We need a toy robot for the big toy brand we supply: a little humanoid that skates over hard floors indoors with its legs striding and its arms swinging. It plays sounds, lights its eyes and obeys either a hand moved in front of its chest or an infrared remote. It's for children from about six. They reopen our price every year, so this is a cheap product and unit cost comes first. Plan on 200,000 a year. They also want a fresh colour scheme each season without new tooling.

The robot must fit a box space 300 mm high, 180 wide and 100 deep. Robot and remote with batteries stay under 500 g. It should do at least 0.15 m/s, steer, and stand on a 5° ramp with empty hands, whatever the arms are doing. Head, arms and hands are posed by the child and stay put, with a 20 g prop in each hand. Turning an arm by force, or shoving the robot along with the motors off, mustn't strip anything. We want an hour of play per charge. The brand's 5 V lead has a 3.5 x 1.35 mm barrel plug. The remote takes two AAA cells, gives at least a dozen commands and works from 8 m.

It has to pass EN 71-1 and EN IEC 62115. For us that means a foot survives 50 N forwards, backwards or sideways and a 90 N downward pull, with nothing coming off. The remote's battery door needs a tool, and its screw must stay with the product.

The designer's answer:

## What the child and the box ask for

The hardest load is 50 N at a foot. The hip sits 140 mm above the floor and the push acts at 4 mm, so the hip sees 50 N × 136 mm = 6.8 N·m. The mass limit and the price both argue for few motors. Steering needs at least two.

| Choice | Taken | Alternative | Why it loses |
|---|---|---|---|
| Stride | One motor in each foot, passive legs | Motors at hips and knees too | Four more at 17 g add 68 g to about 440 g: 508 g before any gears |
| Motor position | Upright, reaching into the calf | Lying across the foot | A 38 mm shaft in a 42 mm foot with two 1.8 mm walls leaves 0.4 mm |
| First gear stage | Worm, 20:1 | Spur stages of 26:12 only | Six stages for 79:1, and the legs drift when power is off |
| Hip | Steel pin through the pelvis | Moulded 9 mm ABS stubs | 6,800 / 71.6 mm³ = 95 MPa, over twice what ABS bears |

## Striding without leg motors

When the feet drive at different speeds, the legs scissor about the hips by ±12°. A rod in each thigh links pelvis to shin, and a rod in each shin links thigh to foot, so trunk and soles stay level. Each thigh also carries a stud 8 mm behind the hip that lifts a push rod by 8 × sin 12° = 1.7 mm. A rocker between the two push rods makes the legs move equally and oppositely. Its looped arms are springs, so a child can push both legs the same way until the hips' own stops take over.

The same push rods turn a 6.5 mm crank at each shoulder, which swings the arms by about 15°.

## Hips that survive a push

One 5 mm pin runs from leg to leg. At 6.8 N·m its bending stress is 6,800 / 12.3 mm³ = 554 MPa. Soft steel would stay bent, so the pin is hardened to about 1,100 MPa. Beside it a 4.5 mm shaft carries the thigh rods' upper eyes. It also runs in a slot in each thigh, whose ends are the stops: 50 N × 50 mm / 11.6 mm = 215 N there at most.

A forward push loads the thigh rod most, when the leg reaches its front stop: 50 N × 86 mm / 7.1 mm = about 600 N. An H section 5.6 × 7 mm buckles near 900 N.

## A drive inside a foot

The 13,000 rpm motor turns a worm and a 20-tooth wheel, then a 12:26 stage. A 12-tooth pinion drives both 22-tooth axle gears through idlers: 20 × 26/12 × 22/12 = 79:1. On 24 mm tyres that is 164 rpm, or 0.21 m/s unloaded.

- **Needed:** climbing the 5° ramp takes about 0.5 N with rolling loss, or 3 mN·m per foot.
- **Given:** 0.7 mN·m × 79 × 30% = 17 mN·m per foot at 0.45 A, and 29 at the driver's limit of 0.67 A.

The worm can't be driven backwards, so each wheel is loose on its axle. A 7 N spring presses it onto six 45° ridges on the axle gear. It slips at about 7 N × 1.25/0.75 × 3 mm = 35 mN·m, above the motor's peak.

## Arms that hold, and give

With an arm straight out and a 20 g prop 86 mm away, the shoulder must hold about 26 mN·m and the elbow 14. A spring and a rubber washer between crank and hub should slip near 40 mN·m. The other posed joints rub on O-rings squeezed from 1.5 to about 1.2 mm, and the elbow should hold about 30. These friction values are estimates.

## Seeing a hand, hearing the remote

Two infrared emitters flank a receiver at 9.5 mm pitch behind the chest. Black sleeves stop their light leaking sideways into it. A second receiver lower down serves the remote, which has 15 keys.

A 0.5 Ah pouch cell lies in the back, under the speaker cover. Two motor leads run down each leg, through a hole below the hip that passes their plug. Two eye leads pass through the hollow neck. No joint with wires turns endlessly.

## Materials and processes

At 200,000 a year moulding suits nearly every shape. It asks for shells split on a seam, draft of about 1° on outer walls, and cored screw bosses.

| Pieces | Material | Process and what it asks |
|---|---|---|
| Trunk, head, limb and remote shells | ABS | Injection moulded, walls 1.5 to 1.8 mm; side slides form the hip bores |
| Crown, chest band, shoulder caps, trims | ABS | Moulded separately and sprayed |
| Fingers, thumbs | PVC | Moulded solid |
| Rods, cranks, rocker, worm wheel, idlers | Acetal | Moulded |
| Worm, middle gear, axle gears | PA6 | Moulded; every mesh pairs nylon with acetal |
| Gear cases, wheel hubs, shoulder hubs and stems, neck post, speaker clamp, sensor holder | ABS | Moulded |
| Eye lenses; tyres | PC; TPE | Moulded |
| Keypad | Silicone | Compression moulded over carbon pills |
| Axles, idler pins | Steel C10C | Cold headed and knurled |
| Hip pin, rod shaft | Steel 23MnB4 | Cut from wire, the pin's grooves rolled, and hardened |
| Clutch and wheel springs | Stainless 304 | Coiled |
| Four circuit boards | FR4 | Etched, routed and soldered |

Motors, cell, speaker, socket, connectors, lamps, dowels, O-rings and screws are bought.

## Building and opening it

1. Gears, wheels, motor and shin rod go into the gear case from one side, and the lid closes it.
2. Thigh, shin and foot shells close round the rods and the drive. The arms and head are closed as units.
3. Hip pin and rod shaft are pressed through the trunk front. Boards, push rods and rocker follow.
4. The legs are pushed on from the sides until their retaining rings snap into the pin's grooves.
5. Arms and head are laid in, the leads plugged in and the back screwed on. Cell and speaker plug in through a window in the cell bay.

Four screws open the cell bay. Shins and feet are screwed from their inner sides, where the other leg blocks the driver, and one thigh screw lies under a cemented trim, so the legs aren't meant for repair.

## Check against the brief

| Target | Verdict |
|---|---|
| Low cost at 200,000 a year | Not costed: moulds, bought parts and assembly must be priced before release |
| New colours, same tooling | Met: resin and paint change, moulds don't |
| 300 × 180 × 100 mm | Met: 265 high, about 152 wide, 86 deep |
| Under 500 g | Met: budget 348 + 58 = 406 g; a sum of the pieces gives about 440 g |
| 0.15 m/s, steering | 0.21 m/s unloaded, one motor per foot; loaded speed to be tested |
| 5° ramp | Not shown yet: centre of mass 112 mm up and axles 42 mm apart give 10.6°, or about 8° with both arms straight out, less up to 1.8° for the trunk's rock; the give of the rocker's springs has to be worked out |
| Pose held with 20 g | To be tested |
| Forced arm, pushed wheels | Clutches fitted; slip torques to be tested |
| Gesture control | To be tested |
| Stride, arm swing, sounds, lit eyes | Linkage, speaker and two eye LEDs fitted; to be tested |
| Dozen commands | Met: 15 keys |
| 8 m remote | To be tested |
| One hour of play | To be tested: 0.5 Ah allows 0.5 A on average, so both motors at 0.45 A may run about half the time |
| 5 V lead, AAA cells | Met: 3.5 × 1.35 mm socket; 49.5 mm bay for two 44.3 mm cells and their contacts |
| 50 N and 90 N at a foot | Open: the hip bearings must change before the test; see below |
| Battery door | Met: it hooks in and has one captive screw |
| EN 71-1, EN IEC 62115 | To be tested |

The weakest spot found so far is the ABS round the hip pin. At a full 50 N I estimate 44 MPa in the outer bearings, and the leg keeps a set of about 0.2 mm. ABS yields near that stress, so the trunk front needs a stronger resin or steel bushes there. The rod shaft's bearings, which carry the 600 N, have yet to be worked out. The bearing can't grow outwards, since the thigh starts 0.1 mm from it. The rods' eyes have 0.1 mm of play each, which lets the trunk rock by about 1.8°. Preloading them would add parts; if the ramp can't spare the 1.8°, the eyes need a closer fit.

design.py (build123d, millimetres) builds the pieces and their assembly, and ends with product, the parts list, where each made piece names the folder of its shop programs. Its other words: bodies: what moves as one, the first standing still; joins: how the copies of a body hold; joints: a tree, each at 0 in the pose drawn; flexible: thin and springy; stops: copies that meet at the end of a range; loops: pins that close a linkage; couples: gears, screws, belts and cables; followers: pushed along until they touch; rolls: how it runs on the floor; springs: their two ends; cables: drawn only; order: each copy with the way it comes from, and how far; show: about six seconds of the product at work; along: threaded on before the wire is fixed; beside: lies by the product; yearly: how many are made in a year; spec: the ratings, loads, sizes and flows of such a product; turn: leaves its place by turning; drives: what moves each axis; tools: tool points with their payload. Part 1 of 4:

FILE: design.py
"""Gesture-controlled skating toy robot with its infrared remote.

Shells are modelled on their seam: X and Y lie in the parting plane, Y is up, Z is the way the mould opens.
side = 1 is the half above that plane (front of trunk, head, cap and hand; outer half of a limb), side = -1 the other.
Limbs are drawn for the robot's left; the right shells are their mirror images, and both feet take the same drive.
"""
from bisect import bisect
from functools import cache
from itertools import accumulate
from math import acos, atan2, cos, degrees, dist, hypot, pi, radians, sin, sqrt, tan

from build123d import *


# ---- Mouldings and screws
WALL, THIN, RIB = 1.8, 1.5, 1.3  # large shells, small shells, ribs
DRAFT, RIB_DRAFT, LEAST, LEAN = 1.2, 0.7, 0.6, 2  # degrees on outer walls, on ribs and bosses, in seats, and of a sculpted skin at its seam
PLAY, CEMENT = 0.2, 0.08  # running clearance on a diameter, cement line
SCREW, PILOT, CLEAR = 2, 1.6, 2.2  # tapping screw, its cored pilot and its clearance hole
BOSS, WELL, WELL_TUBE, WELL_FLOOR, SPIGOT = 4.2, 4.4, 6.6, 2.4, 0.8  # a boss enters the floor of the screw well opposite
PEG, INLAY, BOARD = 3, 0.7, 1  # trim peg, depth of a trim's recess, circuit board
RUN, SNUG, LEAD_IN = 0.15, 0.1, 0.4  # running clearance on a steel pin in the gears and in the legs, chamfer at a bore's mouth
TIGHT_ABS, TIGHT_LUG, TIGHT_NYLON, TYRE_STRETCH = 0.02, 0.04, 0.06, 0.5  # press fits, on the diameter
CORD, GLAND = 1.5, 1.2  # cord of the rubber rings that brake the posed joints, and the gap that squeezes it by 20%
FAR = 40  # beyond every skin

# ---- Head. Rows: x, bottom, top, depth of the face, depth of the back, fullness
HEAD_HALF = [(7.5, 218.9, 262, 22.3, 20.6, 2.15), (13.3, 221.4, 258.4, 19.6, 18.2, 2.1), (18.5, 225.3, 253.9, 15.2, 14.5, 2), (22.5, 227.2, 251.9, 12.7, 12.4, 2), (24.5, 228.4, 250.6, 11.1, 11.1, 2)]
HEAD = [(-r[0], *r[1:]) for r in HEAD_HALF[::-1]] + [(0, 217.8, 263.8, 23.4, 21.5, 2.2)] + HEAD_HALF
EYE_X, EYE_Z, EYE_D, EYE_SEAT, EYE_BOARD_AT = 9.1, 237, 7.4, 15.5, 9.5
EAR_X, EAR_Z, EAR_D = 24.5, 239.5, 18.4
CROWN = [(10.8, 244, 5), (15.6, 258), (15.6, 270)]  # half outlines, from the middle outwards
CROWN_RIDGE, CROWN_PROUD, CROWN_BACK = [(3, -16.6, 1), (4.7, -3, 20), (3.4, 12, 1)], 0.45, 252  # the ridge in plan
CROWN_AT_BACK = CROWN[0][0] + (CROWN[1][0] - CROWN[0][0]) * (CROWN_BACK - CROWN[0][1]) / (CROWN[1][1] - CROWN[0][1])
MOUTH = [(0.7, 224, 0.5), (1.1, 226.6, 0.3)]
HEAD_SCREWS = [(0, 249, 14), (12, 229.5, 12), (-12, 229.5, 12)]  # x, z, depth of the pilot
NECK_D, NECK_JOURNAL, NECK_BORE, NECK_TURN = 15, 11, 7.6, 45
NECK_FOOT, NECK_TOP, NECK_SHELF, HEAD_SHELF, SHELF_T, NECK_LUG = 209.1, 225.2, 211, 221.6, 1.8, (10, 2)

# ---- Trunk. Rows: z, half width, depth of the front, depth of the back, fullness
CHEST = [(154, 20, 21.6, 16.5, 2.8), (160, 21.8, 24, 17.5, 2.9), (164.5, 23.2, 25.4, 18, 3), (170, 26, 27.4, 18.5, 3), (179.5, 28.8, 29.8, 19, 3), (188, 30.4, 30.2, 19, 3),
         (196, 28.6, 29.3, 19, 3.3), (205, 25.8, 26.6, 18.5, 3.6), (211, 23.9, 21.8, 16.5, 3.8), (215, 22.4, 14, 11.5, 3.8), (217.4, 19, 4, 4, 3.5)]
CHEST_HEM = [(4, 156.4, 6), (9.5, 160.6, 3), (32, 166.5), (36, 225)]
WAIST = [(157, 22.3, 21, 16.2, 2.7), (162, 22.3, 21.4, 16.2, 2.7), (169, 22.3, 22, 16.2, 2.7)]
BELT = [(152.8, 23.5, 22.6, 17.4, 2.7), (156.5, 23.6, 22.8, 17.5, 2.7), (160, 23.5, 22.6, 17.4, 2.7)]
PELVIS = [(125, 12, 4, 4, 3.5), (126.5, 13, 9, 9, 4), (129.5, 14.8, 13.6, 13.5, 4.5), (134, 15.6, 17, 16.2, 5), (141, 15.6, 19, 17, 5), (149, 15.6, 19.6, 16.6, 5), (157, 15.6, 19.6, 15.4, 5)]
BELT_PLATE, FLANK_HOLE = [(6.3, 135.3), (11, 140.3), (11, 155)], (9, 144, 3.5)  # the hole in each flank of the pelvis: depth, z, diameter
SCOOP, SCOOP_SLOPE = [(8.3, 215.6), (12.5, 222)], 14
BAND = [(4, 172.2, 20), (14, 175.8, 9), (26, 167), (31, 177.5), (18.8, 191, 3), (11, 185.6, 9)]
BAND_END = [(FAR - 1, 165), (17.8, 165), (12.8, 170.8, 3), (10.8, 178.6, 3), (20, 195), (FAR - 1, 195)]  # its end seen from the side: depth, z
BAND_PEG, BAND_PEGS = 1.8, [(20.5, 185.5), (-20.5, 185.5)]
BUTTON_Z, BUTTON_D, BUTTON_FACE, BUTTON_SEAT, BUTTON_STROKE = 196.5, 10.4, 29.6, 26, 0.25
BUTTON_FLOAT = 0.3  # so that no tolerance holds the switch down
SENSOR_Z, SENSOR_D, SENSOR_PITCH, SENSOR_FACE, PORT_Z, PORT_D = 179.5, 8.2, 9.5, 29.7, 165, 4.3
SENSOR_BOARD_AT, MAIN_BOARD_AT, HOLDER_T = 19.5, 14, 1.5  # their backs, in front of the seam
SENSOR_SCREWS = [(16.3, SENSOR_Z), (-16.3, SENSOR_Z), (10, BUTTON_Z), (-10, BUTTON_Z)]
MAIN_SCREWS = [(16.2, 171.2), (-16.2, 171.2), (16.2, 191), (-16.2, 191)]
SENSOR_BOARD = [(6.5, 161, 1), (6.5, 174.5, 1), (19.5, 174.5, 1), (19.5, 186, 1), (13.2, 186, 1), (13.2, 202, 1)]
MAIN_BOARD = [(19.4, 168, 1), (19.4, 199, 1), (16, 206, 1)]
EYE_BOARD = [(13, EYE_Z - 3.8, 1), (13, EYE_Z + 8.5, 1)]
# x, z, poles and pitch on the main board; only the two motors' plugs are alike
PLUGS = {"eyes": (0, 203, 4, 1.25), "cell": (0, 197, 3, 2), "speaker": (0, 189.5, 3, 1.25), "socket": (0, 182.5, 2, 2),
         "left motor": (4.5, 176.5, 2, 1.25), "right motor": (-4.5, 176.5, 2, 1.25), "sensors": (0, 171, 7, 1.25)}
SENSOR_PADS, EYE_PADS = (0, 171.4, 7, 1.6), (0, 243, 2, 2)  # where the leads are soldered
TRUNK_SCREWS = [(12.6, 210.4, 14), (-12.6, 210.4, 14), (17.8, 156.5, 11), (-17.8, 156.5, 11), (0, 128.8, 7.5)]
BAY_X, BAY_Z, BAY_L, BAY_FLOOR, BAY_TOP, COVER_TOP = 16.3, 184.5, 41, 7.8, 19.5, 24.6  # cell bay and its cover
BAY_WINDOW = (0, 189.2, 19, 30, 1.5)  # a finger sets the plugs of cell and speaker through it
COVER_SCREWS = [(sx * 15, BAY_Z + sz * 16.5) for sx in (1, -1) for sz in (1, -1)]
CLAMP_SCREWS, SPEAKER_AT, CLAMP_AT = [(0, BAY_Z + 17.4), (0, BAY_Z - 17.4)], 22.2, 17.2
SOCKET, SOCKET_FLANGE, SOCKET_Z, SOCKET_MOUTH = (7, 5, 11), (8.6, 6.6, 0.8), 146, 16.8  # for a 3.5 x 1.35 barrel plug

# ---- Linkage in the trunk
HIP_SWING, HIP_CRANK, HIP_STUD, STUD_ROOT = 12, 8, 3.4, 5.6
ARM_CRANK, CRANK_PIN, CRANK_ROOT = 6.5, 2.8, 4.2
STROKE = HIP_CRANK * sin(radians(HIP_SWING))
ROD_X, ROD_T, ROD_Y, ROD_W, ROD_BACK = 11.5, 2.4, -2.1, 4, 11.3  # push rod: its plane and thickness, middle and width of its bar, back of its fork
ROCKER_Z, GUIDES, ROCKER_T, ROCKER_END, ROCKER_STUD = 156.5, (150, 165), 5.4, 4, 4.6
ROCKER_LEAF, ROCKER_LOOP = 1.8, (1.5, 6.3, 8.5)  # a springy arm: its thickness; where it rises, where it comes down, how high it goes
HIP_PIN, HIP_PIN_L, HIP_GROOVE, ROD_SHAFT, ROD_SHAFT_L = 5, 64, 4.4, 4.5, 59  # both run through the pelvis from leg to leg
HIP_RIB, HIP_CHEEK, HIP_LUG, WIRE_WINDOW = (6, 8), (13, 15.75), 9.8, (128, 131.4, 4.6)  # x of their bearings, the lug round the hip pin; the motor leads' way: z, z, depth
HIP_PAD, PAD_LUG, PAD_ROOM = (11, 14), 9, 0.3  # lengthens the cheek's bearings inwards, under the push rod: x, its lug, the rod's clearance
CHEEK_SIDE = [(-1, 130.1), (13.4, 130.35, 3.2), (13.4, 136, 3.2), (2, 147.15, 4), (-1, 147.2)]  # the plate that joins both bearings: depth, z

# ---- Shoulder. Rows: along the axis, bottom, top, half depth, fullness
SHOULDER_X, SHOULDER_Z, SHOULDER_TILT, SEAT_D = 27.1, 204.2, 17, 28
CAP = [(0, -13, 12.4, 13.2, 2.2), (2.5, -13.6, 13.7, 14.3, 2.3), (10, -14, 14.6, 15.4, 2.4), (16.5, -13, 14.2, 15.1, 2.4), (21, -9.8, 13.5, 13.8, 2.4), (23.5, -5.6, 10.2, 11, 2.4), (24.6, -2, 6, 7.6, 2.3)]
CAP_BEAD = [(4.8, 8), (5, 30), (5.4, 55), (5.8, 80), (6.2, 100), (7.6, 115), (11.5, 120), (15.6, 118), (18.6, 105), (19.6, 80), (19.8, 55), (19.8, 30), (19.8, 8)]  # along the axis, degrees from the top
BEAD_R, BEAD_PROUD = 1.7, 0.8
SPREAD_AT, ARM_OUT, SPREAD, CAP_SLOT = 13, 20, 70, 5
STEM_R, STEM_W, STEM_T, STEM_FOOT, PIVOT = 8, 8, 6.4, 12, 6.4
HUB_D, HUB_SPIGOT, HUB_KEY, HUB_FLANGE, CLUTCH_AT = 10, 4.4, 14, (2, 3.4), -4
CRANK_AT, CRANK_T, SPRING_D, SPRING_WIRE, SPRING_L, SPRING_FREE = -7.2, 2.2, 6.5, 0.9, 5.5, 7.6
LINING, WASHER = (5, 9, 1), (2.7, 6, 0.5)  # bore, outside, thickness: the clutch's rubber washer, and ISO 7089 M2.5

# ---- Arm. Rows: along the limb, half depth, half width, fullness
UPPER_ARM, FOREARM, ELBOW_BENT, ELBOW_RANGE, WRIST_TURN = 34, 34, 15, 90, 90
SLEEVE_TOP, ELBOW_R, ELBOW_TONGUE, ELBOW_FACE, SLEEVE_CUT = -14.8, 7.5, 4.5, 8.7, 42
SLEEVE = [(-36, 9.4, 7.3, 3), (-28, 10, 8, 3.2), (-23, 10.8, 9.1, 3.4), (-17, 10.9, 9.4, 3.4), (SLEEVE_TOP, 10.5, 9, 3.4)]
FORE = [(-30, 10.4, 9.3, 3), (-22, 10.2, 9.2, 3), (-12, 10.9, 9.5, 3), (-5, 10.6, 8.8, 3), (2, 9.6, 7.8, 3)]
CUFF = [(-FOREARM, 9.8, 8.5, 3), (-31, 11.6, 10.4, 3), (-28.5, 11.5, 10.3, 3), (-26, 11.1, 10, 3)]
OVAL_AT, OVAL = -16.5, (8.6, 14, 3.3)
SLEEVE_SCREW, FORE_SCREW, ELBOW_FLOOR, WRIST_D, WRIST_FLANGE, WRIST_LUG = (0, -22.4, 6.5), (0, -25, 7), 6.6, 7, 10.4, (7, 2.4)
HAND = [(7.2, -0.3, 0.8), (8.6, -8, 14), (7.3, -16.4, 0.6), (0, -16.8, 0.6), (-2, -10.8, 4), (-8.4, -7.4, 1.5), (-7.2, -0.3, 0.8)]
HAND_W, HAND_SCREW, KNUCKLE, THUMB_AT, GRIP, TRUNNION = 11.2, (2.6, -5.2, 7.5), (3.3, -13.2), (-4.3, -4.2), 45, 3
PALM_WELL = ((-4.2, -11.6), (-1.4, -8.5), 3.4)  # its axis and diameter; the hand's screw goes in from the edge instead
FINGERS = [(0.6, 0.6, 2), (3, 3.1, 3.7), (3.6, 3.5, 3.7), (7, 5.6, 3.7), (10.4, 7.1, 3.1), (11.2, 7.1, 2.6), (12.2, 7.3, 3.4), (14, 6.9, 3.4), (15, 6.1, 2.5), (16, 5.7, 3), (20.5, 2.9, 2.8), (23.4, 0.8, 2), (24.4, 0.1, 0.8)]  # along the chord, rise, half thickness
FINGER_PITCH, FINGER_CHORD, BARREL_R, BARREL_END = 4.6, 45, 2.7, 6.6
THUMB_PIN = (2, 12, -1.8)  # a steel dowel: diameter, length, foot
THUMB = [(-18.5, -4.3, -2.6, 0.9, 2), (-17.3, -5, -0.8, 2, 2.2), (-14, -3.6, 2.2, 2.7, 2.4), (-11.5, -1.9, 3.5, 2.6, 2.6), (-9.6, -1.9, 4, 2.9, 3.2), (-5, -2.6, 3.2, 2.9, 3.6), (-3.4, -2.1, 2.1, 2.4, 3.4), (-1, -1.6, 1.6, 2.2, 3)]
THUMB_Y, THUMB_T, THUMB_JOINT, FINGER_JOINT, JOINT_D = 6.2, 5.8, (-11.2, 1.2), (12.2, 14), 3.5  # the middle joints are only moulded in relief, and don't bend

# ---- Leg. Rows: z, front, back, outer width, inner width, fullness
LEG_X, HIP, KNEE, ANKLE = 26, (0, 140), (2, 90), (21, 35)
THIGH = [(91.4, -17.5, 15.5, 12.8, 14.7, 4.4), (102, -17.8, 15.5, 12.9, 14.6, 3.8), (114, -18.2, 15.8, 12.6, 14.5, 3.3), (122, -18.2, 15.8, 11.6, 14.2, 3), (127, -17.9, 15.8, 10.9, 11.6, 2.9), (132, -17.4, 15.6, 10.1, 9.9, 2.8),
         (140, -16, 14.6, 8.5, 9.8, 2.7), (145, -13.4, 12.6, 7, 9.2, 2.6), (149.5, -8.4, 8, 4.2, 6.4, 2.3), (151.8, -2.5, 2.5, 1.2, 2, 2)]
SHIN = [(28.5, -11.6, 27.4, 11.7, 11.7, 5), (33, -11.8, 28, 11.7, 11.7, 5), (37, -12, 29, 14.9, 14.8, 4), (44, -12.6, 30, 16.3, 16, 3.4), (52, -13.3, 29.6, 16.6, 16, 3.2), (62, -14.3, 26.6, 15.7, 15.6, 3.2),
        (72, -15.3, 21.2, 14.4, 15.3, 3.4), (80, -16.3, 17, 13.5, 15.3, 3.9), (84.3, -17.5, 16.2, 13.3, 15.3, 4.2), (86.8, -17, 16, 12.6, 14.7, 4.4)]
KNEE_R, KNEE_FACE, KNEE_RING, TONGUE, TONGUE_R, KNEE_PIN = 9.7, {1: 14.2, -1: 16.7}, 15.6, {1: 6.4, -1: 8.6}, 16.3, 7.2
ANKLE_R, ANKLE_FACE, ANKLE_RING, ANKLE_CHEEK, ANKLE_PIN, RING_W = 9.8, {1: 20.6, -1: 19.8}, 17, 12.2, 6, 2.4
TRIM = [(-1, 144.7, 1), (-2.6, 127, 12), (-10, 120, 3), (-9, 112.4, 3), (-3, 113, 3), (3.5, 117, 4), (8, 111, 2), (12.6, 112.4, 2), (11.6, 128, 30), (8, 144.7, 1)]
TRIM_H, TRIM_RIM, TRIM_DISH, TRIM_PEGS = 2.8, 1.4, 0.5, [(5.6, 134.2), (0, 120.5)]
FLAMES = [[(-5, 58, 2.5), (3, 54, 6), (13, 59, 0.6), (6, 59, 3), (1, 64, 2.5)], [(-5, 44, 2.5), (2, 40.5, 5), (8, 44, 3), (12, 49.5, 0.6), (4, 46.5, 2), (0, 49.5, 2)], [(15.5, 66, 0.6), (16.5, 56, 8), (14.5, 49, 0.6), (21, 52, 3), (20, 61, 4)]]
THIGH_SCREWS, SHIN_SCREWS, FOOT_SCREWS = [(6.4, 128, 8), (8.3, 105.5, 10)], [(-9.2, 41.5, 7), (23.3, 52, 8)], [(-37.5, 13, 10), (34.6, 21.5, 7)]
KEEL_SCREW, KEEL_BOSS, KEEL_FLOOR = (0, 6.6), 13.6, 15  # the third screw of the foot goes into the gear case
# The rods' upper and lower pins hold the sole flat, and both feet within 0.1 of one level through the stride
THIGH_ROD, SHIN_ROD, LINK_T, LINK_PIN = ((-9.7, 133.6), (-6.6, 82)), ((0.8, 83.2), (2, 62)), 2.4, 3
THIGH_ROD_SECTION, ROD_NECK, ROD_TAPER, EYE_WALL = (5.6, 7, 1.5, 2), 3.6, 10, 1.4  # an H (width, depth, flanges, web) that narrows to its eyes
SHIN_DOWEL, THIGH_DOWEL = (20, -10), (12, -6.9)  # length and foot of the steel pins in the rods' eyes at the knee
THIGH_HUB, THRUST_D, HIP_RING, HIP_RING_AT = 11.8, 9, (10, 0.25), -0.8  # the push-on ring that keeps the leg on: outside, thickness
HIP_WIRE, HIP_WIRE_D = (0.3, 129.3), 6.2  # the motor's plug, 5.3 across its corners, passes it
# Foot: the plan as y and share of the width, then rings of z, set-back at the side, at the toe and at the heel
FOOT_PLAN = [(-45, 0), (-45, 0.22), (-40, 0.68), (-29, 1.02), (-14, 1.02), (-2, 0.92), (9, 0.92), (21, 0.97), (35, 0.97), (41, 0.72), (41, 0)]
FOOT_W, LEDGE_RISE = {1: 22.8, -1: 19.2}, [0, 0, 0, 0.5, 7.5, 5, -4, -4, 4, 4, 4]
FOOT_RINGS = [(1, 3.6, 3.4, 3), (6.5, 0, 0, 0), (15, 1, 1.3, 1.6), (17.6, 2.4, 4.3, 2.3), (26.6, 3.6, 6, 3.6), (33, 8.6, 14, 7)]
FOOT_SIDE = [(-50, 2), (46, 2), (46, 27), (12, 29.4, 60), (-16, 31.4, 60), (-50, 27.2)]
DOME_AT, DOME, DOME_SLOPE = (-25.5, 30.3), (12.6, 20, 4.3), 7
SOLE_BUMP = (21.6, 11.8)  # beside each wheel: its diameter about the axle, and how far in it reaches

# ---- Foot drive: a worm and two spur stages of module 0.5
MODULE, BACKLASH, GEAR_T = 0.5, 0.1, 2.4
WORM_WHEEL, PINION, MIDDLE, IDLER, AXLE_GEAR = 20, 12, 26, 26, 22  # teeth
WORM_PITCH_D, WORM_L, WORM_BORE_L, SHAFT, IDLER_JOURNAL = 5, 8, 7, 2, 3
RATIO = WORM_WHEEL * MIDDLE / PINION * AXLE_GEAR / PINION
AXLE_Y, WHEEL_D, WHEEL_W, HUB_RIM, AXLE_L = 21, 24, 14, 19, 26
AXLE_D, AXLE_COLLAR, COLLAR_AT = 2.5, (4.4, 0.6), -7.45  # under the wheel, which turns on it when its clutch slips
RATCHET_D, RATCHET_H, RATCHET_TEETH = 8, 0.4, 6  # with 7 N from the spring it slips at 35 to 40 mN m, a third of what the teeth bear
WHEEL_SPRING_D, WHEEL_SPRING_WIRE, WHEEL_SPRING_L, WHEEL_SPRING_FREE = 4, 0.5, 5, 7.2
MIDDLE_AT, MOTOR_Y, MOTOR_Z = (0, 13), 6.5, 28.5
CASE_IN, CASE_OUT, CASE_T, CASE_BOSS, TRAIN_AT, MIDDLE_X = 8.9, 12.3, 1.3, (5, 14), 8.2, 3.8
CASE_BAND = [(-29, 4, 7), (29, 4, 7), (29, 19.8, 6), (11, 25.2, 5), (-12, 25.2, 5), (-29, 19.8, 6)]
CASE_TOWER = [(-8.4, 18), (18.15, 18), (18.15, 57), (11, 66.5, 3), (-5.15, 66.5, 4), (-5.15, 28.3), (-8.4, 24.4, 3)]
CASE_SCREWS, CASE_PILLAR, IDLER_HEAD, WIRE_SLOT = [(-6.2, 6.1), (13.2, 24.8)], 3.7, (4.4, 0.5), 1.6

# ---- Bought units
MOTOR_D, MOTOR_FLATS, MOTOR_L, MOTOR_BOSS, MOTOR_BELL = 20.1, 15.1, 25, (6.1, 1.6), (10, 2.3)  # size FA-130, with the bosses at its front and rear
MOTOR_SHAFT_L, MOTOR_SHAFT_OUT = 38, 9.4  # over all, and in front of the can
CONNECTORS = {2: (3.9, 4.5, 6, 8), 1.25: (3, 3.2, 4.2, 5.7)}  # JST PH and Molex PicoBlade by pitch: length beyond the poles, depth, height, height with the plug
PLUG_GRIP = 0.04
RECEIVER, RECEIVER_LENS = (4, 5, 2.5), (3, 1)  # IRM-H638T, which looks up from the board: its body; its lens, and how far that is off the middle
CELL, SWITCH_H = (25, 37, 6), 4.3  # 602535 pouch, 6 x 6 tactile switch
SPEAKER_D = 28  # outside diameter
SPEAKER_H = 5  # depth over all
SPEAKER_RIM = 2  # width of the gasket on the rim
SPEAKER_RIM_H = 0.6  # gasket thickness
SPEAKER_TRAY = 2.6  # basket depth, rim to floor
SPEAKER_FLOOR = 22  # diameter of the basket's floor
SPEAKER_CUP = 13.5  # magnet cup diameter
SPEAKER_VENT = 2.2  # vents in the floor
AAA_D, AAA_L, LEAD_PITCH, LEAD_HOLE = 10.3, 44.3, 2.54, 0.9  # IEC R03; leads of lamps

# ---- Remote: Y runs from its nose (0) to its tail, the keys face +Z
REMOTE = [(0, 0), (10, -1.6), (17.6, -6.2), (21.2, -15), (21, -32), (19, -55), (16, -76), (12.6, -93), (7.4, -101.4), (0, -103.6)]
REMOTE_FACE = [(0, -2.2), (9.5, -3.7), (16.2, -8), (19.2, -16), (17.8, -32), (14.8, -52), (10.8, -73), (7.2, -88), (3.6, -95.4), (0, -97.2)]
REMOTE_TOP, REMOTE_BOTTOM = [(0, 0), (2.4, 0.1), (3.6, 0.5), (4.3, 1.2)], [(0, 0), (6, 0.3), (10.4, 1.3), (13.5, 2.7), (15.3, 4.6)]  # height, set-back
REMOTE_AT, REMOTE_LEAN = (122, 0, 106.5), 12.2
KEYS = [[(-5, -16.8), (0, -15.4), (5, -16.8), (2.8, -8.4), (-2.8, -8.4)], [(-5, -34.2), (0, -35.6), (5, -34.2), (2.8, -42.6), (-2.8, -42.6)],
        [(-6.3, -24.7), (6.3, -24.7), (4.8, -20), (0, -17.8), (-4.8, -20)], [(-6.3, -26.3), (6.3, -26.3), (4.8, -31), (0, -33.2), (-4.8, -31)], [(-5.2, -45.2), (5.2, -45.2), (5.2, -51), (-5.2, -51)]]
SIDE_KEYS = [[(7.6, -19.4), (8.8, -25.5), (7.6, -31.6), (14.8, -28.2), (14.8, -22.8)], [(7.2, -45.2), (14.6, -43.2), (13.6, -48.6), (7.2, -50.8)], [(1, -54.2), (12.8, -52.4), (11.8, -58.4), (1, -60.2)],
             [(1, -63.2), (11, -61.8), (9.9, -67.8), (1, -69.2)], [(1, -72.2), (8.9, -71.2), (7.8, -77.2), (1, -78.2)]]
KEYS += [[(s * x, y) for x, y in key] for key in SIDE_KEYS for s in (1, -1)]
REMOTE_BOARD = [(12, -84, 2), (18.2, -35, 2), (17.6, -11, 2), (9, -5.5, 2)]
REMOTE_BOARD_AT, MAT_T, KEY_WEB, KEY_TRAVEL, KEY_TOP, PILL = 0.25, 1, 0.3, 0.35, 5.8, (3.4, 0.5)
REMOTE_SCREWS, REMOTE_JOINT = [(0, -90, 7.3), (11.5, -12, 7.3), (-11.5, -12, 7.3)], -5
KEYPAD = [(10.2, -80, 2), (16.6, -44, 2), (16.6, -17.5, 2), (7, -16), (6, -7, 1)]
BOARD_POSTS = [(0, -27), (9, -36), (-9, -36), (7, -57), (-7, -57), (7.5, -77), (-7.5, -77)]
CELLS_Y, CELLS_L, CELLS_X, CELLS_Z, COIL_WINDOW = -42, 49.5, 5.4, -8.3, 7.6  # bay for two AAA cells; a contact passes its roof with the coil free
DOOR_SCREW, HOOK_Y, HOOK_W, HOOK_REACH = (0, -72), -10.5, 6, 2  # the door hooks in at the nose, and has one captive screw
NUT, KEEPER = (4, 1.6), (2, 4.8, 0.4)  # ISO 4032 M2: across flats, height; the nylon washer that grips the screw's thread


# ======== Modelling helpers
def slope(angle):
    return tan(radians(angle))


def whole(half):
    """A symmetric outline from its right half."""
    return list(half) + [(-p[0], *p[1:]) for p in half[::-1] if p[0]]


def box(x, y, wide, high, r=None):
    """A rectangle's corners about its middle."""
    return [(x + sx * wide / 2, y + sy * high / 2, *([r] if r else [])) for sx, sy in ((-1, -1), (1, -1), (1, 1), (-1, 1))]


def turned(points, angle, about=(0, 0)):
    c, s = cos(radians(angle)), sin(radians(angle))
    return [(about[0] + p[0] * c - p[1] * s, about[1] + p[0] * s + p[1] * c, *p[2:]) for p in points]


def corners(points, z, inset):
    """Each corner of a polygon moved in by inset, with the directions of its sides and its radius."""
    spots = [Vector(p[0], p[1], z) for p in points]
    way = 1 if sum(a.cross(b).Z for a, b in zip(spots, spots[1:] + spots[:1])) > 0 else -1
    for k, spot in enumerate(spots):
        a, b = (spot - spots[k - 1]).normalized(), (spots[(k + 1) % len(spots)] - spot).normalized()
        radius = max(points[k][2] - inset * (1 if a.cross(b).Z * way > 0 else -1), 0.2) if len(points[k]) > 2 else 0
        yield spot + Vector(0, 0, way).cross(a + b) * (inset / (1 + a.dot(b))), a, b, radius


def outline(points, z=0, inset=0):
    """A closed outline through corners (x, y) or (x, y, radius)."""
    ends = []
    for spot, a, b, radius in corners(points, z, inset):
        run = radius * tan(acos(min(a.dot(b), 1)) / 2)
        ends.append((spot - a * run, spot + b * run, a, run))
    edges = []
    for k, (start, end, heading, run) in enumerate(ends):
        edges.append(Edge.make_line(ends[k - 1][1], start))
        if run:
            edges.append(Edge.make_tangent_arc(start, heading, end))
    return Wire(edges)


def curve(points, z=0, inset=0):
    """A smooth closed outline through points."""
    return Wire([Edge.make_spline([c[0] for c in corners(points, z, inset)], periodic=True, parameters=[0, *accumulate(dist(a, b) for a, b in zip(points, points[1:] + points[:1]))])])


def prism(points, z0, z1, draft=DRAFT, inset=0, shape=outline):
    """An outline extruded from z0 to z1; it narrows on the way by draft, or widens if that is negative."""
    if not draft:
        return Solid.extrude(Face(shape(points, z0, inset)), (0, 0, z1 - z0))
    return Solid.make_loft([shape(points, z0, inset), shape(points, z1, inset + abs(z1 - z0) * slope(draft))], True)


def post(at, z0, z1, d, draft=RIB_DRAFT):
    """A round post of diameter d at z0, with draft as for prism."""
    plane, high = Plane((at[0], at[1], z0), (1, 0, 0), (0, 0, 1 if z1 > z0 else -1)), abs(z1 - z0)
    return Solid.make_cone(d / 2, d / 2 - high * slope(draft), high, plane) if draft else Solid.make_cylinder(d / 2, high, plane)


def rib(points, side, tip=0):
    """A rib that runs from the skin down to tip and is thicker at its root."""
    return prism(points, side * tip, side * FAR, -RIB_DRAFT)


def pillar(at, side, d, tip=0):
    return post(at, side * tip, side * FAR, d, -RIB_DRAFT)


def tie(at, angle, side, wide=BOSS - 1, long=6, tip=0):
    """A web from a boss to the wall close by, so that no slit is left between them."""
    return rib(turned(box(long / 2, 0, long, wide), angle, at), side, tip)


def pilot(at, mouth, end):
    """The cored hole of a tapping screw."""
    return post(at, mouth, end, PILOT + 0.08, LEAST)


def funnel(at, mouth, way, d, size=LEAD_IN):
    """The lead-in of a hole that runs from mouth up (way = 1) or down."""
    return post(at, mouth - way * 0.05, mouth + way * (size + 0.05), d + 2 * size + 0.1, 45)


def hexagon(across, at=(0, 0)):
    return [turned([(across / 2 / cos(pi / 6), 0)], 60 * k, at)[0] for k in range(6)]


def seat(at, z0, z1, d, land=3):
    """A long bore: true over its land at z0, drafted from there to its mouth at z1."""
    end = z0 + land * (1 if z1 > z0 else -1)
    return post(at, z0, end, d, 0) + post(at, end, z1, d, -LEAST)


def bore(start, end, d):
    """A cylinder between two points of the seam."""
    way = Vector(*end) - Vector(*start)
    return Solid.make_cylinder(d / 2, way.length, Plane(Vector(*start), (0, 0, -1), way))


def spun(profile):
    """A solid turned about Z from corners (radius, z) or (radius, z, fillet)."""
    return Solid.revolve(Plane.XZ * Face(outline(profile)), 360, Axis.Z)


def faired(rows, count=160):
    """Many rows on curves that pass through the given ones without overshoot."""
    steps = [hypot(b[0] - a[0], max(abs(v - u) for u, v in zip(a[1:5], b[1:5]))) for a, b in zip(rows, rows[1:])]
    rates = [[(v - u) / h for u, v in zip(a, b)] for a, b, h in zip(rows, rows[1:], steps)]
    slopes = [rates[0], *([2 * p * q / (p + q) if p * q > 0 else 0 for p, q in zip(a, b)] for a, b in zip(rates, rates[1:])), rates[-1]]
    run, out = [0, *accumulate(steps)], []
    for i in range(count + 1):
        k = min(bisect(run, s := run[-1] * i / count) - 1, len(steps) - 1)
        t, h = (s - run[k]) / steps[k], steps[k]
        out.append([(1 + 2 * t) * (1 - t) ** 2 * a + t * (1 - t) ** 2 * h * p + t * t * (3 - 2 * t) * b + t * t * (t - 1) * h * q for a, b, p, q in zip(rows[k], rows[k + 1], slopes[k], slopes[k + 1])])
    return out


def stations(rows, inset, open_ends, count):
    """Evenly spaced sections of the surface that lies inset below the skin."""
    fine = faired(rows)
    places = [r[0] for r in fine]

    def row_at(v):
        k = min(max(bisect(places, v) - 1, 0), len(fine) - 2)
        t = min(max((v - places[k]) / (places[k + 1] - places[k]), 0), 1)
        return [a + (b - a) * t for a, b in zip(fine[k], fine[k + 1])]

    def sunk(v):
        ball = [(row_at(v + inset * sin(t * pi / 40)), inset * cos(t * pi / 40)) for t in range(-20, 21)]
        pick = min if inset > 0 else max
        return [v, *(s * pick(s * r[i] - rise for r, rise in ball) for i, s in ((1, -1), (2, 1), (3, 1), (4, 1))), row_at(v)[5]]

    first, last = places[0] + (-0.5 if open_ends[0] else inset), places[-1] - (-0.5 if open_ends[1] else inset)
    fine_in = [r for k in range(201) if min((r := sunk(first + (last - first) * k / 200))[2] - r[1], 2 * r[3], 2 * r[4]) > 1.5]
    run = [0, *accumulate(hypot(b[0] - a[0], max(abs(v - u) for u, v in zip(a[1:5], b[1:5]))) for a, b in zip(fine_in, fine_in[1:]))]
    spots = [(min(bisect(run, s := run[-1] * k / (count - 1)) - 1, len(run) - 2), s) for k in range(count)]
    return [sunk(fine_in[k][0] + (fine_in[k + 1][0] - fine_in[k][0]) * (s - run[k]) / (run[k + 1] - run[k])) for k, s in spots]


def arch(points):
    return Edge.make_bspline(points, [0] * 3 + list(range(len(points) - 2)) + [len(points) - 3] * 3, 3)


def hull(rows, side, inset=0, open_ends=(False, False), along="Y", count=16):
    """A sculpted half lofted through rows (place, from, to, height above the seam, height below it, fullness); side = 0 gives both halves.
    With inset it is the surface that far under the skin, and reaches a little past the seam."""
    wires, past = [], 0.3 if inset and side else 0
    for k, (v, u0, u1, above, below, full) in enumerate(stations(rows, inset, open_ends, count)):
        boxy, tilt = (2 ** (-1 / full) - 0.707) / 0.184, slope(DRAFT) * (1 - 2 * k / (count - 1))
        quarter = [(1, 0), (1, 0.19 + 0.25 * boxy), (0.85 + 0.14 * boxy, 0.6 + 0.33 * boxy), (0.42 + 0.18 * boxy, 0.97 + 0.03 * min(2 * boxy, 1))]
        edges = []
        for s in (side,) if side else (1, -1):
            high, poles = above if s > 0 else below, []
            for a, b in [(-a, b) for a, b in quarter] + [(0, 1)] + quarter[::-1]:
                z = b * high or -past
                u, w = (u0 + u1) / 2 + a * ((u1 - u0) / 2 - z * slope(LEAN)), v + z * tilt
                poles.append((u, w, s * z) if along == "Y" else (w, u, s * z))
            edges.append(arch(poles))
        wires.append(Wire(edges + [Edge.make_line(poles[-1], poles[0])] * abs(side)))
    return Solid.make_loft(wires)


def centred(rows):
    """Rows for hull from rows with one half width, and one or two heights."""
    return [(r[0], -r[1], r[1], r[2], r[-2], r[-1]) for r in rows]


def screw_bosses(screws, side, wells):
    """What stands inside a shell for its screws: well tubes in one half, bosses in the other."""
    return [pillar(at, side, WELL_TUBE if side == wells else BOSS) for at in screws]


def screw_holes(screws, side, wells, spigot=True, floor=WELL_FLOOR):
    """Cuts the wells, or adds the spigots and cores their pilots."""
    if side == wells:
        add([tool for at in screws for tool in (post(at, side * floor, side * FAR, WELL, -RIB_DRAFT), post(at, -side, side * (floor + 1), CLEAR, 0))]
            + [post(at, side * SPIGOT, -side * 0.5, BOSS + 0.05, -5) for at in screws if spigot], mode=Mode.SUBTRACT)
    else:
        if spigot:
            add([post(at, 0, -side * SPIGOT, BOSS, 5) for at in screws])
        add([pilot(at, -side, side * at[2]) for at in screws], mode=Mode.SUBTRACT)


def mirrored(piece):
    with BuildPart() as twin:
        add(mirror(piece, Plane.XZ, mode=Mode.PRIVATE))
    return twin.part


# ======== Skins: the outside of each link, or with inset the room inside it
@cache
def head_skin(side, inset=0):
    return hull(HEAD, side, inset, along="X", count=17)


def crown_zone(inset):
    return prism(whole(CROWN), 0, FAR, -LEAST, inset) + prism(whole([(CROWN_AT_BACK, CROWN_BACK), *CROWN[1:]]), 0, -FAR, -LEAST, inset)


@cache
def chest_skin(side, inset=0):
    return hull(centred(CHEST), side, inset, count=22)


@cache
def pelvis_skin(side, inset=0):
    return hull(centred(PELVIS), side, inset, (False, True), count=14)


def band_zone(inset):
    return prism(whole(BAND), 9, FAR, -RIB_DRAFT, inset) & Plane.ZY * prism(BAND_END, -FAR, FAR, 0, inset)


def on_shoulder(points, s=1):
    """Points given along and across the shoulder's axis, on the trunk's seam."""
    return [(s * p[0], *p[1:]) for p in turned(points, SHOULDER_TILT, (SHOULDER_X, SHOULDER_Z))]


def neck_scoop(side, inset):
    return Solid.make_loft([outline([(x, y - (z * slope(SCOOP_SLOPE) if y < SCOOP[-1][1] else 0)) for x, y in whole(SCOOP)], side * z, -inset) for z in (-1, 31)], True)


def trunk_skin(side, inset=0):
    with BuildPart() as trunk:
        add(chest_skin(side, inset))
        add(prism(whole(CHEST_HEM), -side, side * FAR, DRAFT, inset), mode=Mode.INTERSECT)
        add(neck_scoop(side, inset), mode=Mode.SUBTRACT)
        add(hull(centred(WAIST), side, inset, (True, True), count=4))
        add(hull(centred(BELT), side, inset, count=4))
        add(pelvis_skin(side, inset))
        for s in (1, -1):  # round seats for the shoulder caps
            if not inset:
                add(bore(*on_shoulder([(-3.5, -2), (1, -2)], s), SEAT_D) & prism(box(0, SHOULDER_Z, 99, 99), 0, side * FAR, 0))
            add(prism(on_shoulder(box(9.7 - inset, 0, 20, 50), s), -side * 0.5, side * FAR, -DRAFT), mode=Mode.SUBTRACT)
    return trunk.part


@cache
def cap_skin(side, inset=0):
    return hull([(*r[:4], *r[3:]) for r in CAP], side, inset, along="X", count=14)


def elbow_wedge(angle, up):
    """What a sleeve keeps beside the elbow: its front is cut back by angle, its back meets the other sleeve when the arm is straight."""
    return [(0, 0), (20, 0), (20, up * 40), (-20, up * 40), (-20, up * 20 * slope(angle))]


def upper_arm_skin(side, inset=0):
    elbow, past = (0, -UPPER_ARM), -side * 0.3 * bool(inset)
    with BuildPart() as arm:
        add(hull(centred(SLEEVE), side, inset, count=8))
        add(prism(turned(elbow_wedge(SLEEVE_CUT, 1), 0, elbow), -side, side * 12, DRAFT, inset), mode=Mode.INTERSECT)
        add(post(elbow, side * (ELBOW_TONGUE - inset), side * FAR, 2 * (ELBOW_R + 0.3 + inset), -DRAFT), mode=Mode.SUBTRACT)
        add(post(elbow, past, side * (ELBOW_TONGUE - inset), 2 * (ELBOW_R - 0.4 - inset), DRAFT))
    return arm.part


@cache
def fore_skin(side, inset=0):
    return hull(centred(FORE), side, inset, count=9)


def forearm_skin(side, inset=0):
    with BuildPart() as arm:
        add(fore_skin(side, inset))
        add(prism(elbow_wedge(ELBOW_RANGE - SLEEVE_CUT, -1), -side, side * 12, DRAFT, inset), mode=Mode.INTERSECT)
        add(hull(centred(CUFF), side, inset, count=8))
    return arm.part


def hand_skin(side):
    return Solid.make_loft([outline(HAND, side * z, back) for z, back in ((0, 0), (HAND_W - 0.9, 0.25), (HAND_W, 0.9))], True)


@cache
def thigh_hull(side, inset=0):
    return hull(THIGH, side, inset, count=22)


def thigh_skin(side, inset=0):
    y, z = KNEE
    tongue = [(y - TONGUE_R, z + 5), (y - TONGUE_R - 0.3, z - 3, 8), (y - 14.6, z - 7.6, 0.5), (y - 5, z - 9.9, 3), (y + 3, z - 9.9, 4), (y + 11.5, z - 1, 3), (y + 11.5, z + 5)]
    inside = [(y - TONGUE_R + WALL, z + 6), (y - TONGUE_R + WALL - 0.2, z - 2.7, 10), (y - 10.5, z - 10.5), (y + 11.6, z - 10.5), (y + 11.6, z + 6)]
    with BuildPart() as thigh:
        add(thigh_hull(side, inset))
        add(post(KNEE, side * (TONGUE[side] - inset), side * FAR, 2 * (KNEE_R + 0.4 + inset), -DRAFT), mode=Mode.SUBTRACT)
        add(prism(inside if inset else tongue, -side * 0.3 * bool(inset), side * (TONGUE[side] - inset)))
    return thigh.part


@cache
def shin_hull(side, inset=0):
    return hull(SHIN, side, inset, (inset > 1, False), count=30)


def foot_skin(side, inset=0):
    rings, past = [], 0.3 * bool(inset)
    for k, (z, flank, toe, heel) in enumerate(FOOT_RINGS):
        (y0, _), (y1, _) = FOOT_PLAN[0], FOOT_PLAN[-1]
        wall = inset * (1.25, 1.1, 1.1, 1.1, 1.1, 1.3)[k]
        front, back, poles = y0 + toe + wall, y1 - heel - wall, []
        for i, ((y, share), rise) in enumerate(zip(FOOT_PLAN, LEDGE_RISE)):
            wide = share * (FOOT_W[side] - flank - wall)
            lean = wide * slope(LEAN) * ((i == 1) - (i == len(FOOT_PLAN) - 2))
            poles.append((front + (y - y0) * (back - front) / (y1 - y0) + lean, z + (rise - inset * 0.4) * (k in (2, 3)) + wide * slope(DRAFT) * ((k in (0, 1)) - (k in (2, 3, 4))), side * (wide or -past)))
        rings.append(Wire([arch(poles), Edge.make_line(poles[-1], poles[0])]))
    return Solid.make_loft(rings, True) & prism(FOOT_SIDE, -side * 0.5, side * 25, DRAFT, inset)


# ======== Head
def neck_key(z0, z1, grow=0):
    """The hexagon by which the head turns the neck post."""
    return Plane.XZ.reverse() * prism(hexagon(NECK_JOURNAL + 2 * grow), z0, z1, 0)


def head_half(side):
    eyes, shelf_top = [(EYE_X, EYE_Z), (-EYE_X, EYE_Z)], HEAD_SHELF + SHELF_T
    with BuildPart() as room:
        add(head_skin(side, WALL))
        add(screw_bosses(HEAD_SCREWS, side, -1) + [rib(box(0, shelf_top - 4.1, 20, 8), side)], mode=Mode.SUBTRACT)
        if side > 0:  # lens tubes and the posts of the eye board
            add([pillar(at, side, EYE_D + 2.4, EYE_SEAT) for at in eyes] + [pillar((0, EYE_Z), side, BOSS, EYE_BOARD_AT + BOARD)]
                + [pillar((x, EYE_Z + 7), side, 2.4, EYE_BOARD_AT + BOARD) for x, _ in eyes], mode=Mode.SUBTRACT)
    with BuildPart() as shell:
        add(head_skin(side))
        add(crown_zone(-0.1) - head_skin(side, INLAY), mode=Mode.SUBTRACT)
        add(room.part, mode=Mode.SUBTRACT)
        screw_holes(HEAD_SCREWS, side, -1)
        add([bore((0, 212), (0, HEAD_SHELF), NECK_D + 0.1), neck_key(HEAD_SHELF - 1, shelf_top + 1, 0.05), bore((0, 258), (0, 268), PEG + 2 * CEMENT)]
            + [bore((s * (EAR_X - WALL - 0.5), EAR_Z), (s * FAR, EAR_Z), EAR_D + 0.1) for s in (1, -1)], mode=Mode.SUBTRACT)
        add([bore((s * (EAR_X - WALL - 1.4), EAR_Z), (s * (EAR_X - WALL + 0.05), EAR_Z), EAR_D + 1.6) for s in (1, -1)], mode=Mode.SUBTRACT)
        if side > 0:
            add([post(at, EYE_SEAT, FAR, EYE_D, LEAST) for at in eyes] + [pilot((0, EYE_Z), EYE_BOARD_AT, 19), prism(whole(MOUTH), 10, FAR, 0) - head_skin(side, 0.6)], mode=Mode.SUBTRACT)
    return shell.part


def make_face_shell():
    return head_half(1)


def make_head_back():
    return head_half(-1)


def make_crown():
    with BuildPart() as crown:
        add(head_skin(0, -CROWN_PROUD) & crown_zone(0))
        add(head_skin(0, -CROWN_PROUD - 0.7) & Plane.XZ.reverse() * prism(whole(CROWN_RIDGE), CROWN_BACK, CROWN[-1][1]))
        add(head_skin(0, INLAY - CEMENT), mode=Mode.SUBTRACT)
        add(bore((0, 260), (0, 263.8), PEG))
    return crown.part


def make_ear_disc():
    r, back = EAR_D / 2, -WALL - 1.3
    with BuildPart() as ear:
        with BuildSketch(Plane.XZ):
            with BuildLine():
                Polyline((0, -0.8), (r - 1.6, -1.3), (r - 1.5, back), (r + 0.7, back), (r + 0.7, -WALL), (r, -WALL), (r, -0.2))
                TangentArc((0, 0.8), (r, -0.2), tangent=(1, 0))
                Line((0, 0.8), (0, -0.8))
            make_face()
        revolve(axis=Axis.Z)
    return ear.part


def make_eye_lens():
    r = EYE_D / 2 - 0.03
    with BuildPart() as lens:  # translucent; the frosted hollow cone spreads the lamp's light into the ring, and the domed pupil is printed black
        add(spun([(0, 3.4), (2.05, 1.3), (2.1, -1.1), (r + 0.9, -1.1), (r + 0.9, 0), (r, 0), (r - 0.06, 4.6), (2.3, 4.3), (2.1, 5.2, 0.8), (1, 5.6, 2), (0, 5.65)]))
    return lens.part

def make_neck_post():
    shelf_top, (reach, half) = HEAD_SHELF + SHELF_T, NECK_LUG
    with BuildPart() as neck:
        for z0, z1 in ((NECK_FOOT, NECK_SHELF + 0.08), (NECK_SHELF + SHELF_T + GLAND - 0.17, HEAD_SHELF), (shelf_top, NECK_TOP)):  # collars, coned for draft
            add(Plane.XZ.reverse() * spun([(0, z0), (NECK_BORE / 2 - 0.3, z0), (NECK_D / 2, z0 + 0.25), (NECK_D / 2, z1 - 0.25), (NECK_BORE / 2 - 0.3, z1), (0, z1)]))
        add([bore((0, NECK_FOOT + 0.5), (0, HEAD_SHELF - 1), NECK_JOURNAL), neck_key(HEAD_SHELF - 1, shelf_top + 1)])
        add(prism(box(0, (NECK_FOOT + NECK_SHELF - 0.05) / 2, 2 * half, NECK_SHELF - NECK_FOOT - 0.4), -NECK_D / 2 + 1, -reach, RIB_DRAFT))  # stop lug
        add(neck_bore(), mode=Mode.SUBTRACT)
    return neck.part


def neck_bore(past=0):
    """The way of the eye wires; it tapers for its core."""
    return Plane.XZ.reverse() * post((0, 0), NECK_FOOT - past, NECK_TOP, NECK_BORE + 2 * past * slope(RIB_DRAFT))


def bare_board(half, holes, screws):
    with BuildPart() as board:
        with BuildSketch():
            add(Face(outline(whole(half))))
            for spots, d in ((holes, LEAD_HOLE), (screws, CLEAR)):
                if spots:
                    with Locations(*spots):
                        Circle(d / 2, mode=Mode.SUBTRACT)
        extrude(amount=BOARD)
    return board.part


def in_row(x, y, count, pitch):
    return [(x + (k - (count - 1) / 2) * pitch, y) for k in range(count)]


def leads(x, y):
    return in_row(x, y, 2, LEAD_PITCH)


def make_eye_board():
    return bare_board(EYE_BOARD, leads(EYE_X, EYE_Z) + leads(-EYE_X, EYE_Z), [(0, EYE_Z)])


# ======== Trunk
def hip_cheek(s):
    """The plate on the pelvis's flank; its lower edge leans in, clear of the thigh."""
    return prism([(s * HIP_RIB[0], 128), (s * 14.3, 128), (s * HIP_CHEEK[1], 132.3), (s * HIP_CHEEK[1], 148), (s * HIP_RIB[0], 148)], 0, 15, LEAST) & Plane.ZY * prism(CHEEK_SIDE, -FAR, FAR, 0)


def hip_lug(s, x0, x1, d, flared=False):
    """Reaches past the seam, so that the front shell alone closes round the hip pin; a flared lug runs out into the seam at 45 degrees."""
    z, foot = HIP[1], d / sqrt(2)
    profile = Plane.ZY * prism([(0, z - foot), (-foot, z, d / 2), (0, z + foot)], -FAR, FAR, 0) if flared else bore((0, z), (s * FAR, z), d)
    return prism(box(s * (x0 + x1) / 2, z, x1 - x0, 2 * d), 0, -d, LEAST) & profile


def flank_holes(s):
    """The bores of hip pin and rod shaft with their lead-ins, and the open hole above them; one slide forms the three."""
    flank, (rod_y, rod_z) = Plane((0, 0, 0), (0, 0, -s), (s, 0, 0)), THIGH_ROD[0]
    bores = [((0, HIP[1]), HIP_PIN - TIGHT_LUG), ((s * rod_y, rod_z), ROD_SHAFT - TIGHT_LUG)]
    pins = [post(at, HIP_RIB[0] - 0.5, HIP_CHEEK[1], d, 0) + funnel(at, HIP_CHEEK[1] + 0.3, -1, d, LEAD_IN + 0.3) for at, d in bores]
    return [flank * pin for pin in pins + [post((-s * FLANK_HOLE[0], FLANK_HOLE[1]), HIP_PAD[0] - 0.5, HIP_CHEEK[1] + 0.35, FLANK_HOLE[2], -LEAST)]]


def trunk_half(side):
    wire_z0, wire_z1, wire_depth = WIRE_WINDOW
    stop_x = (NECK_LUG[0] * sin(radians(NECK_TURN)) + NECK_LUG[1] * cos(radians(NECK_TURN))) + 0.15
    with BuildPart() as room:
        add(trunk_skin(side, WALL))
        ribs = screw_bosses(TRUNK_SCREWS, side, -1) + [rib(box(0, NECK_SHELF + 4.1, 22, 8), side)] + [tie(at, 90, side, BOSS - 0.4, 7) for at in TRUNK_SCREWS[:2]]
        for s in (1, -1):
            if side > 0:  # the inner bearing of both hip shafts, the pad of the outer one, and the cheek's inside up to the guide
                ribs += [prism(box(s * (x0 + x1) / 2, HIP[1] + d / 2 + 0.2 - 10, x1 - x0, 20), 0, FAR, -LEAST) - prism(box(s * x0, wire_z1 - 5, 12, 10), -1, wire_depth)
                         for x0, x1, d in ((*HIP_RIB, HIP_LUG), (HIP_PAD[0], HIP_CHEEK[1], PAD_LUG))]
                ribs.append(prism(box(s * (HIP_CHEEK[0] + 2), GUIDES[0] - 6, 4, 12), 0, FAR, -LEAST))
            ribs += [rib(box(s * (ROD_X + (7 if side > 0 else 8.8)), z, 20, RIB), side) for z in GUIDES]
            ribs.append(rib(on_shoulder(box(CRANK_AT + 0.2 + RIB / 2, 2, RIB, 26), s), side))
        if side > 0:
            ribs += [pillar((0, BUTTON_Z), side, BUTTON_D + 3.2, BUTTON_SEAT), pillar((0, ROCKER_Z), side, ROCKER_STUD + 1.4), tie((0, ROCKER_Z), 270, side, RIB, 15, 4)] + [pillar(at, side, BOSS, MAIN_BOARD_AT + BOARD) for at in MAIN_SCREWS]
            ribs += [pillar(at, side, BOSS, SENSOR_BOARD_AT + BOARD) for at in SENSOR_SCREWS] + [pillar(at, side, BOSS + 1.4, SENSOR_BOARD_AT + BOARD + HOLDER_T + 0.1) for at in SENSOR_SCREWS[:2]]
        else:
            ribs += [rib(box(0, BAY_Z, 2 * (BAY_X + THIN), BAY_L + 2 * THIN, 3), side, BAY_FLOOR - THIN), rib(box(0, SOCKET_Z, SOCKET[0] + 2.4, SOCKET[1] + 2.6), side, SOCKET_MOUTH - 8)]
            ribs += [tie(TRUNK_SCREWS[-1], 270, side, WELL_TUBE - 1)] + [tie(at, 270, side, 5, 4.7, BAY_FLOOR - THIN) for at in TRUNK_SCREWS[:2]] + [tie(at, 90 - 90 * k, side, 6.2) for at, k in zip(TRUNK_SCREWS[2:], (1, -1))]
            ribs += [rib(box(s * (stop_x + 1.2), NECK_SHELF - 0.6, 2.4, 2), side) for s in (1, -1)]
        add(ribs, mode=Mode.SUBTRACT)
    with BuildPart() as shell:
        add(trunk_skin(side))
        if side > 0:
            add([pelvis_skin(side, -1) & prism(whole(BELT_PLATE), 15, 22, 30, -2.5), post((0, PORT_Z), 22, 26.9, 17, 45), hip_cheek(1), hip_cheek(-1)])
            add(band_zone(0) - chest_skin(side, INLAY), mode=Mode.SUBTRACT)
        else:
            add(prism(cover_outline(), -BAY_TOP, -8, -DRAFT))
        add(room.part, mode=Mode.SUBTRACT)
        screw_holes(TRUNK_SCREWS, side, -1)
        add([bore((0, NECK_SHELF - 1), (0, 220), NECK_JOURNAL + PLAY), bore((0, NECK_SHELF + SHELF_T), (0, 220), NECK_D + 0.4)], mode=Mode.SUBTRACT)
        for s in (1, -1):  # shoulder bearings, and the windows for the motor wires
            add([bore(*on_shoulder([(CRANK_AT - 0.5, 0), (1, 0)], s), HUB_D + PLAY), prism(box(s * 15, (wire_z0 + wire_z1) / 2, 6.4, wire_z1 - wire_z0), -side, side * wire_depth)], mode=Mode.SUBTRACT)
            if side < 0:  # window for the front shell's lug and the thigh's stud, which never meets its edges
                add([prism(box(s * 15, HIP[1], 6, 2 * STROKE + STUD_ROOT + 1.4), 1, -ROD_BACK - 0.2, LEAST), hip_lug(s, 12, 18, HIP_LUG + 2 * PLAY, True)], mode=Mode.SUBTRACT)
        if side > 0:
            add([hip_lug(s, *lug) for s in (1, -1) for lug in ((*HIP_RIB, HIP_LUG), (*HIP_PAD, PAD_LUG), (*HIP_CHEEK, HIP_LUG, True))])
            add([prism(box(s * ROD_X, z, ROD_T + PLAY, 3), ROD_W + PLAY, -1, -RIB_DRAFT) for s in (1, -1) for z in GUIDES], mode=Mode.SUBTRACT)
            add([post((0, ROCKER_Z), 0, -0.4, ROCKER_STUD + 1.4, 0), post((0, ROCKER_Z), 0, -ROCKER_T - 0.7, ROCKER_STUD, LEAST)])
            add([pilot((0, ROCKER_Z), -ROCKER_T - 1, 10)] + [pilot(at, MAIN_BOARD_AT, 21) for at in MAIN_SCREWS] + [pilot(at, SENSOR_BOARD_AT, 26.1) for at in SENSOR_SCREWS], mode=Mode.SUBTRACT)
            add([post((k * SENSOR_PITCH, SENSOR_Z), 20, FAR, SENSOR_D + PLAY, 0) for k in (-1, 0, 1)] + [post((0, PORT_Z), 20, FAR, PORT_D, -LEAST)] + [post(at, 20, FAR, BAND_PEG + CEMENT, -LEAST) for at in BAND_PEGS], mode=Mode.SUBTRACT)
            add(Pos(0, BUTTON_Z) * spun([(0, 23), (BUTTON_D / 2 + 1.1, 23), (BUTTON_D / 2 + 1.1, BUTTON_SEAT + BUTTON_FLOAT), (BUTTON_D / 2 + 0.15, BUTTON_SEAT + BUTTON_FLOAT), (BUTTON_D / 2 + 0.15, 28.1), (BUTTON_D / 2 + 3.2, 31), (0, 31)]), mode=Mode.SUBTRACT)
        else:
            add(prism(box(0, BAY_Z, 2 * BAY_X, BAY_L, 1.5), -BAY_FLOOR, -BAY_TOP - 0.5, -RIB_DRAFT).cut(*[post(at, -BAY_TOP - 1, -1, BOSS - 0.1, -RIB_DRAFT) for at in COVER_SCREWS]), mode=Mode.SUBTRACT)
            add([pilot(at, -BAY_TOP - 0.5, -BAY_FLOOR - 1) for at in COVER_SCREWS] + [prism(box(*BAY_WINDOW), -4, -BAY_FLOOR - 1, 0)], mode=Mode.SUBTRACT)
            add([prism(box(0, SOCKET_Z, SOCKET[0] + 0.1, SOCKET[1] + 0.1), -SOCKET_MOUTH, 1, -LEAST),
                 prism(box(0, SOCKET_Z, SOCKET_FLANGE[0] + PLAY, SOCKET_FLANGE[1] + PLAY), SOCKET_FLANGE[2] - SOCKET_MOUTH, -FAR, -DRAFT)], mode=Mode.SUBTRACT)
            add([prism(box(s * ROD_X, HIP[1] + 5.2, ROD_T + 0.3, 22.6), -ROD_BACK - 0.2, 1, -LEAST) for s in (1, -1)], mode=Mode.SUBTRACT)
    return shell.part


def make_trunk_front():
    with BuildPart() as shell:
        add(trunk_half(1))
        add(flank_holes(1) + flank_holes(-1), mode=Mode.SUBTRACT)
    return shell.part


def make_trunk_back():
    return trunk_half(-1)


def make_chest_band():
    with BuildPart() as band:
        add(chest_skin(1, -0.4) & band_zone(0.1))
        add(chest_skin(1, INLAY - CEMENT), mode=Mode.SUBTRACT)
        add([post(at, 22.5, FAR, BAND_PEG, -LEAST) & chest_skin(1, 0.1) for at in BAND_PEGS])
        add([post((k * SENSOR_PITCH, SENSOR_Z), SENSOR_FACE + 2, 20, SENSOR_D + PLAY / 2, -DRAFT) for k in (-1, 0, 1)], mode=Mode.SUBTRACT)
    return band.part


def make_power_button():
    r, back = BUTTON_D / 2, SENSOR_BOARD_AT + BOARD + SWITCH_H
    with BuildPart() as button:
        add(spun([(0, back), (1.4, back), (1.5, BUTTON_FACE - 1.8), (r - 1.4, BUTTON_FACE - 2), (r - 1.3, back), (r + 0.8, back), (r + 0.8, BUTTON_SEAT), (r, BUTTON_SEAT), (r - 0.05, BUTTON_FACE - 0.4, 0.6), (r / 2, BUTTON_FACE, 6), (0, BUTTON_FACE)]))
    return button.part


def make_sensor_holder():
    floor = SENSOR_BOARD_AT + BOARD
    with BuildPart() as holder:  # black sleeves keep the emitters' light from the receiver
        with BuildSketch(Plane.XY.offset(floor)):
            RectangleRounded(2 * SENSOR_SCREWS[0][0] + 7, SENSOR_D + 2, 2.5)
        extrude(amount=HOLDER_T)
        add(prism(box(0, 0, 12, SENSOR_D + 1.6), floor + HOLDER_T, floor + RECEIVER[2] + 1.4))
        for k in (-1, 0, 1):
            at, top = (k * SENSOR_PITCH, 0), SENSOR_FACE - 0.4 * abs(k)
            add(post(at, floor + HOLDER_T, top, SENSOR_D, LEAST))
            add(Pos(at) * spun([(0, floor), (3.05, floor), (3.05, floor + 1.1), (2.6, floor + 1.1), (2.7, top - 1.2), (3.2, top), (0, top)]), mode=Mode.SUBTRACT)
        add(prism(box(0, 0, 8.4, 7.5), floor, floor + RECEIVER[2] + 0.2), mode=Mode.SUBTRACT)  # room for the receiver and its capacitor
        with Locations(*[(x, 0, FAR) for x, z in SENSOR_SCREWS if z == SENSOR_Z]):
            Hole((BOSS + PLAY) / 2, FAR)
    return holder.part


def make_sensor_board():
    return bare_board(SENSOR_BOARD, leads(SENSOR_PITCH, SENSOR_Z) + leads(-SENSOR_PITCH, SENSOR_Z), SENSOR_SCREWS)


def make_main_board():
    return bare_board(MAIN_BOARD, [], MAIN_SCREWS)


def cover_outline():
    return box(0, BAY_Z, 2 * BAY_X + 4.8, BAY_L + 4.6, 4.5)


def make_back_cover():
    """Closes the cell bay and carries the speaker"""
    inner, middle = COVER_TOP - THIN, (0, BAY_Z)
    with BuildPart() as cover:
        add(prism(cover_outline(), -BAY_TOP, -COVER_TOP, 3))
        fillet(cover.faces().sort_by(Axis.Z)[0].edges(), 1.2)
        add(prism(cover_outline(), -BAY_TOP, -inner, 3, THIN).cut(*[pillar(at, -1, WELL_TUBE) for at in COVER_SCREWS]), mode=Mode.SUBTRACT)
        add([post(middle, -inner, -SPEAKER_AT + 1.6, SPEAKER_D + 2.4, 0)] + [post(at, -inner, -CLAMP_AT - RIB, BOSS + 0.1) for at in CLAMP_SCREWS])
        add([post(middle, -SPEAKER_AT, -CLAMP_AT, SPEAKER_D + 0.2, -RIB_DRAFT), post(middle, -inner, -CLAMP_AT, SPEAKER_D - 4, 0)], mode=Mode.SUBTRACT)
        add([pilot(at, -CLAMP_AT, -inner - 0.6) for at in CLAMP_SCREWS] + [post(at, -BAY_TOP - WALL, -FAR, WELL, -RIB_DRAFT) for at in COVER_SCREWS], mode=Mode.SUBTRACT)
        with BuildSketch():
            with Locations(*COVER_SCREWS):
                Circle(CLEAR / 2)
            for k in range(-2, 3):  # grille
                with Locations((0, BAY_Z + 4 * k)):
                    SlotOverall(2 * sqrt(11.5 ** 2 - (4 * k) ** 2) - 1, 2)
        extrude(amount=-FAR, mode=Mode.SUBTRACT)
    return cover.part
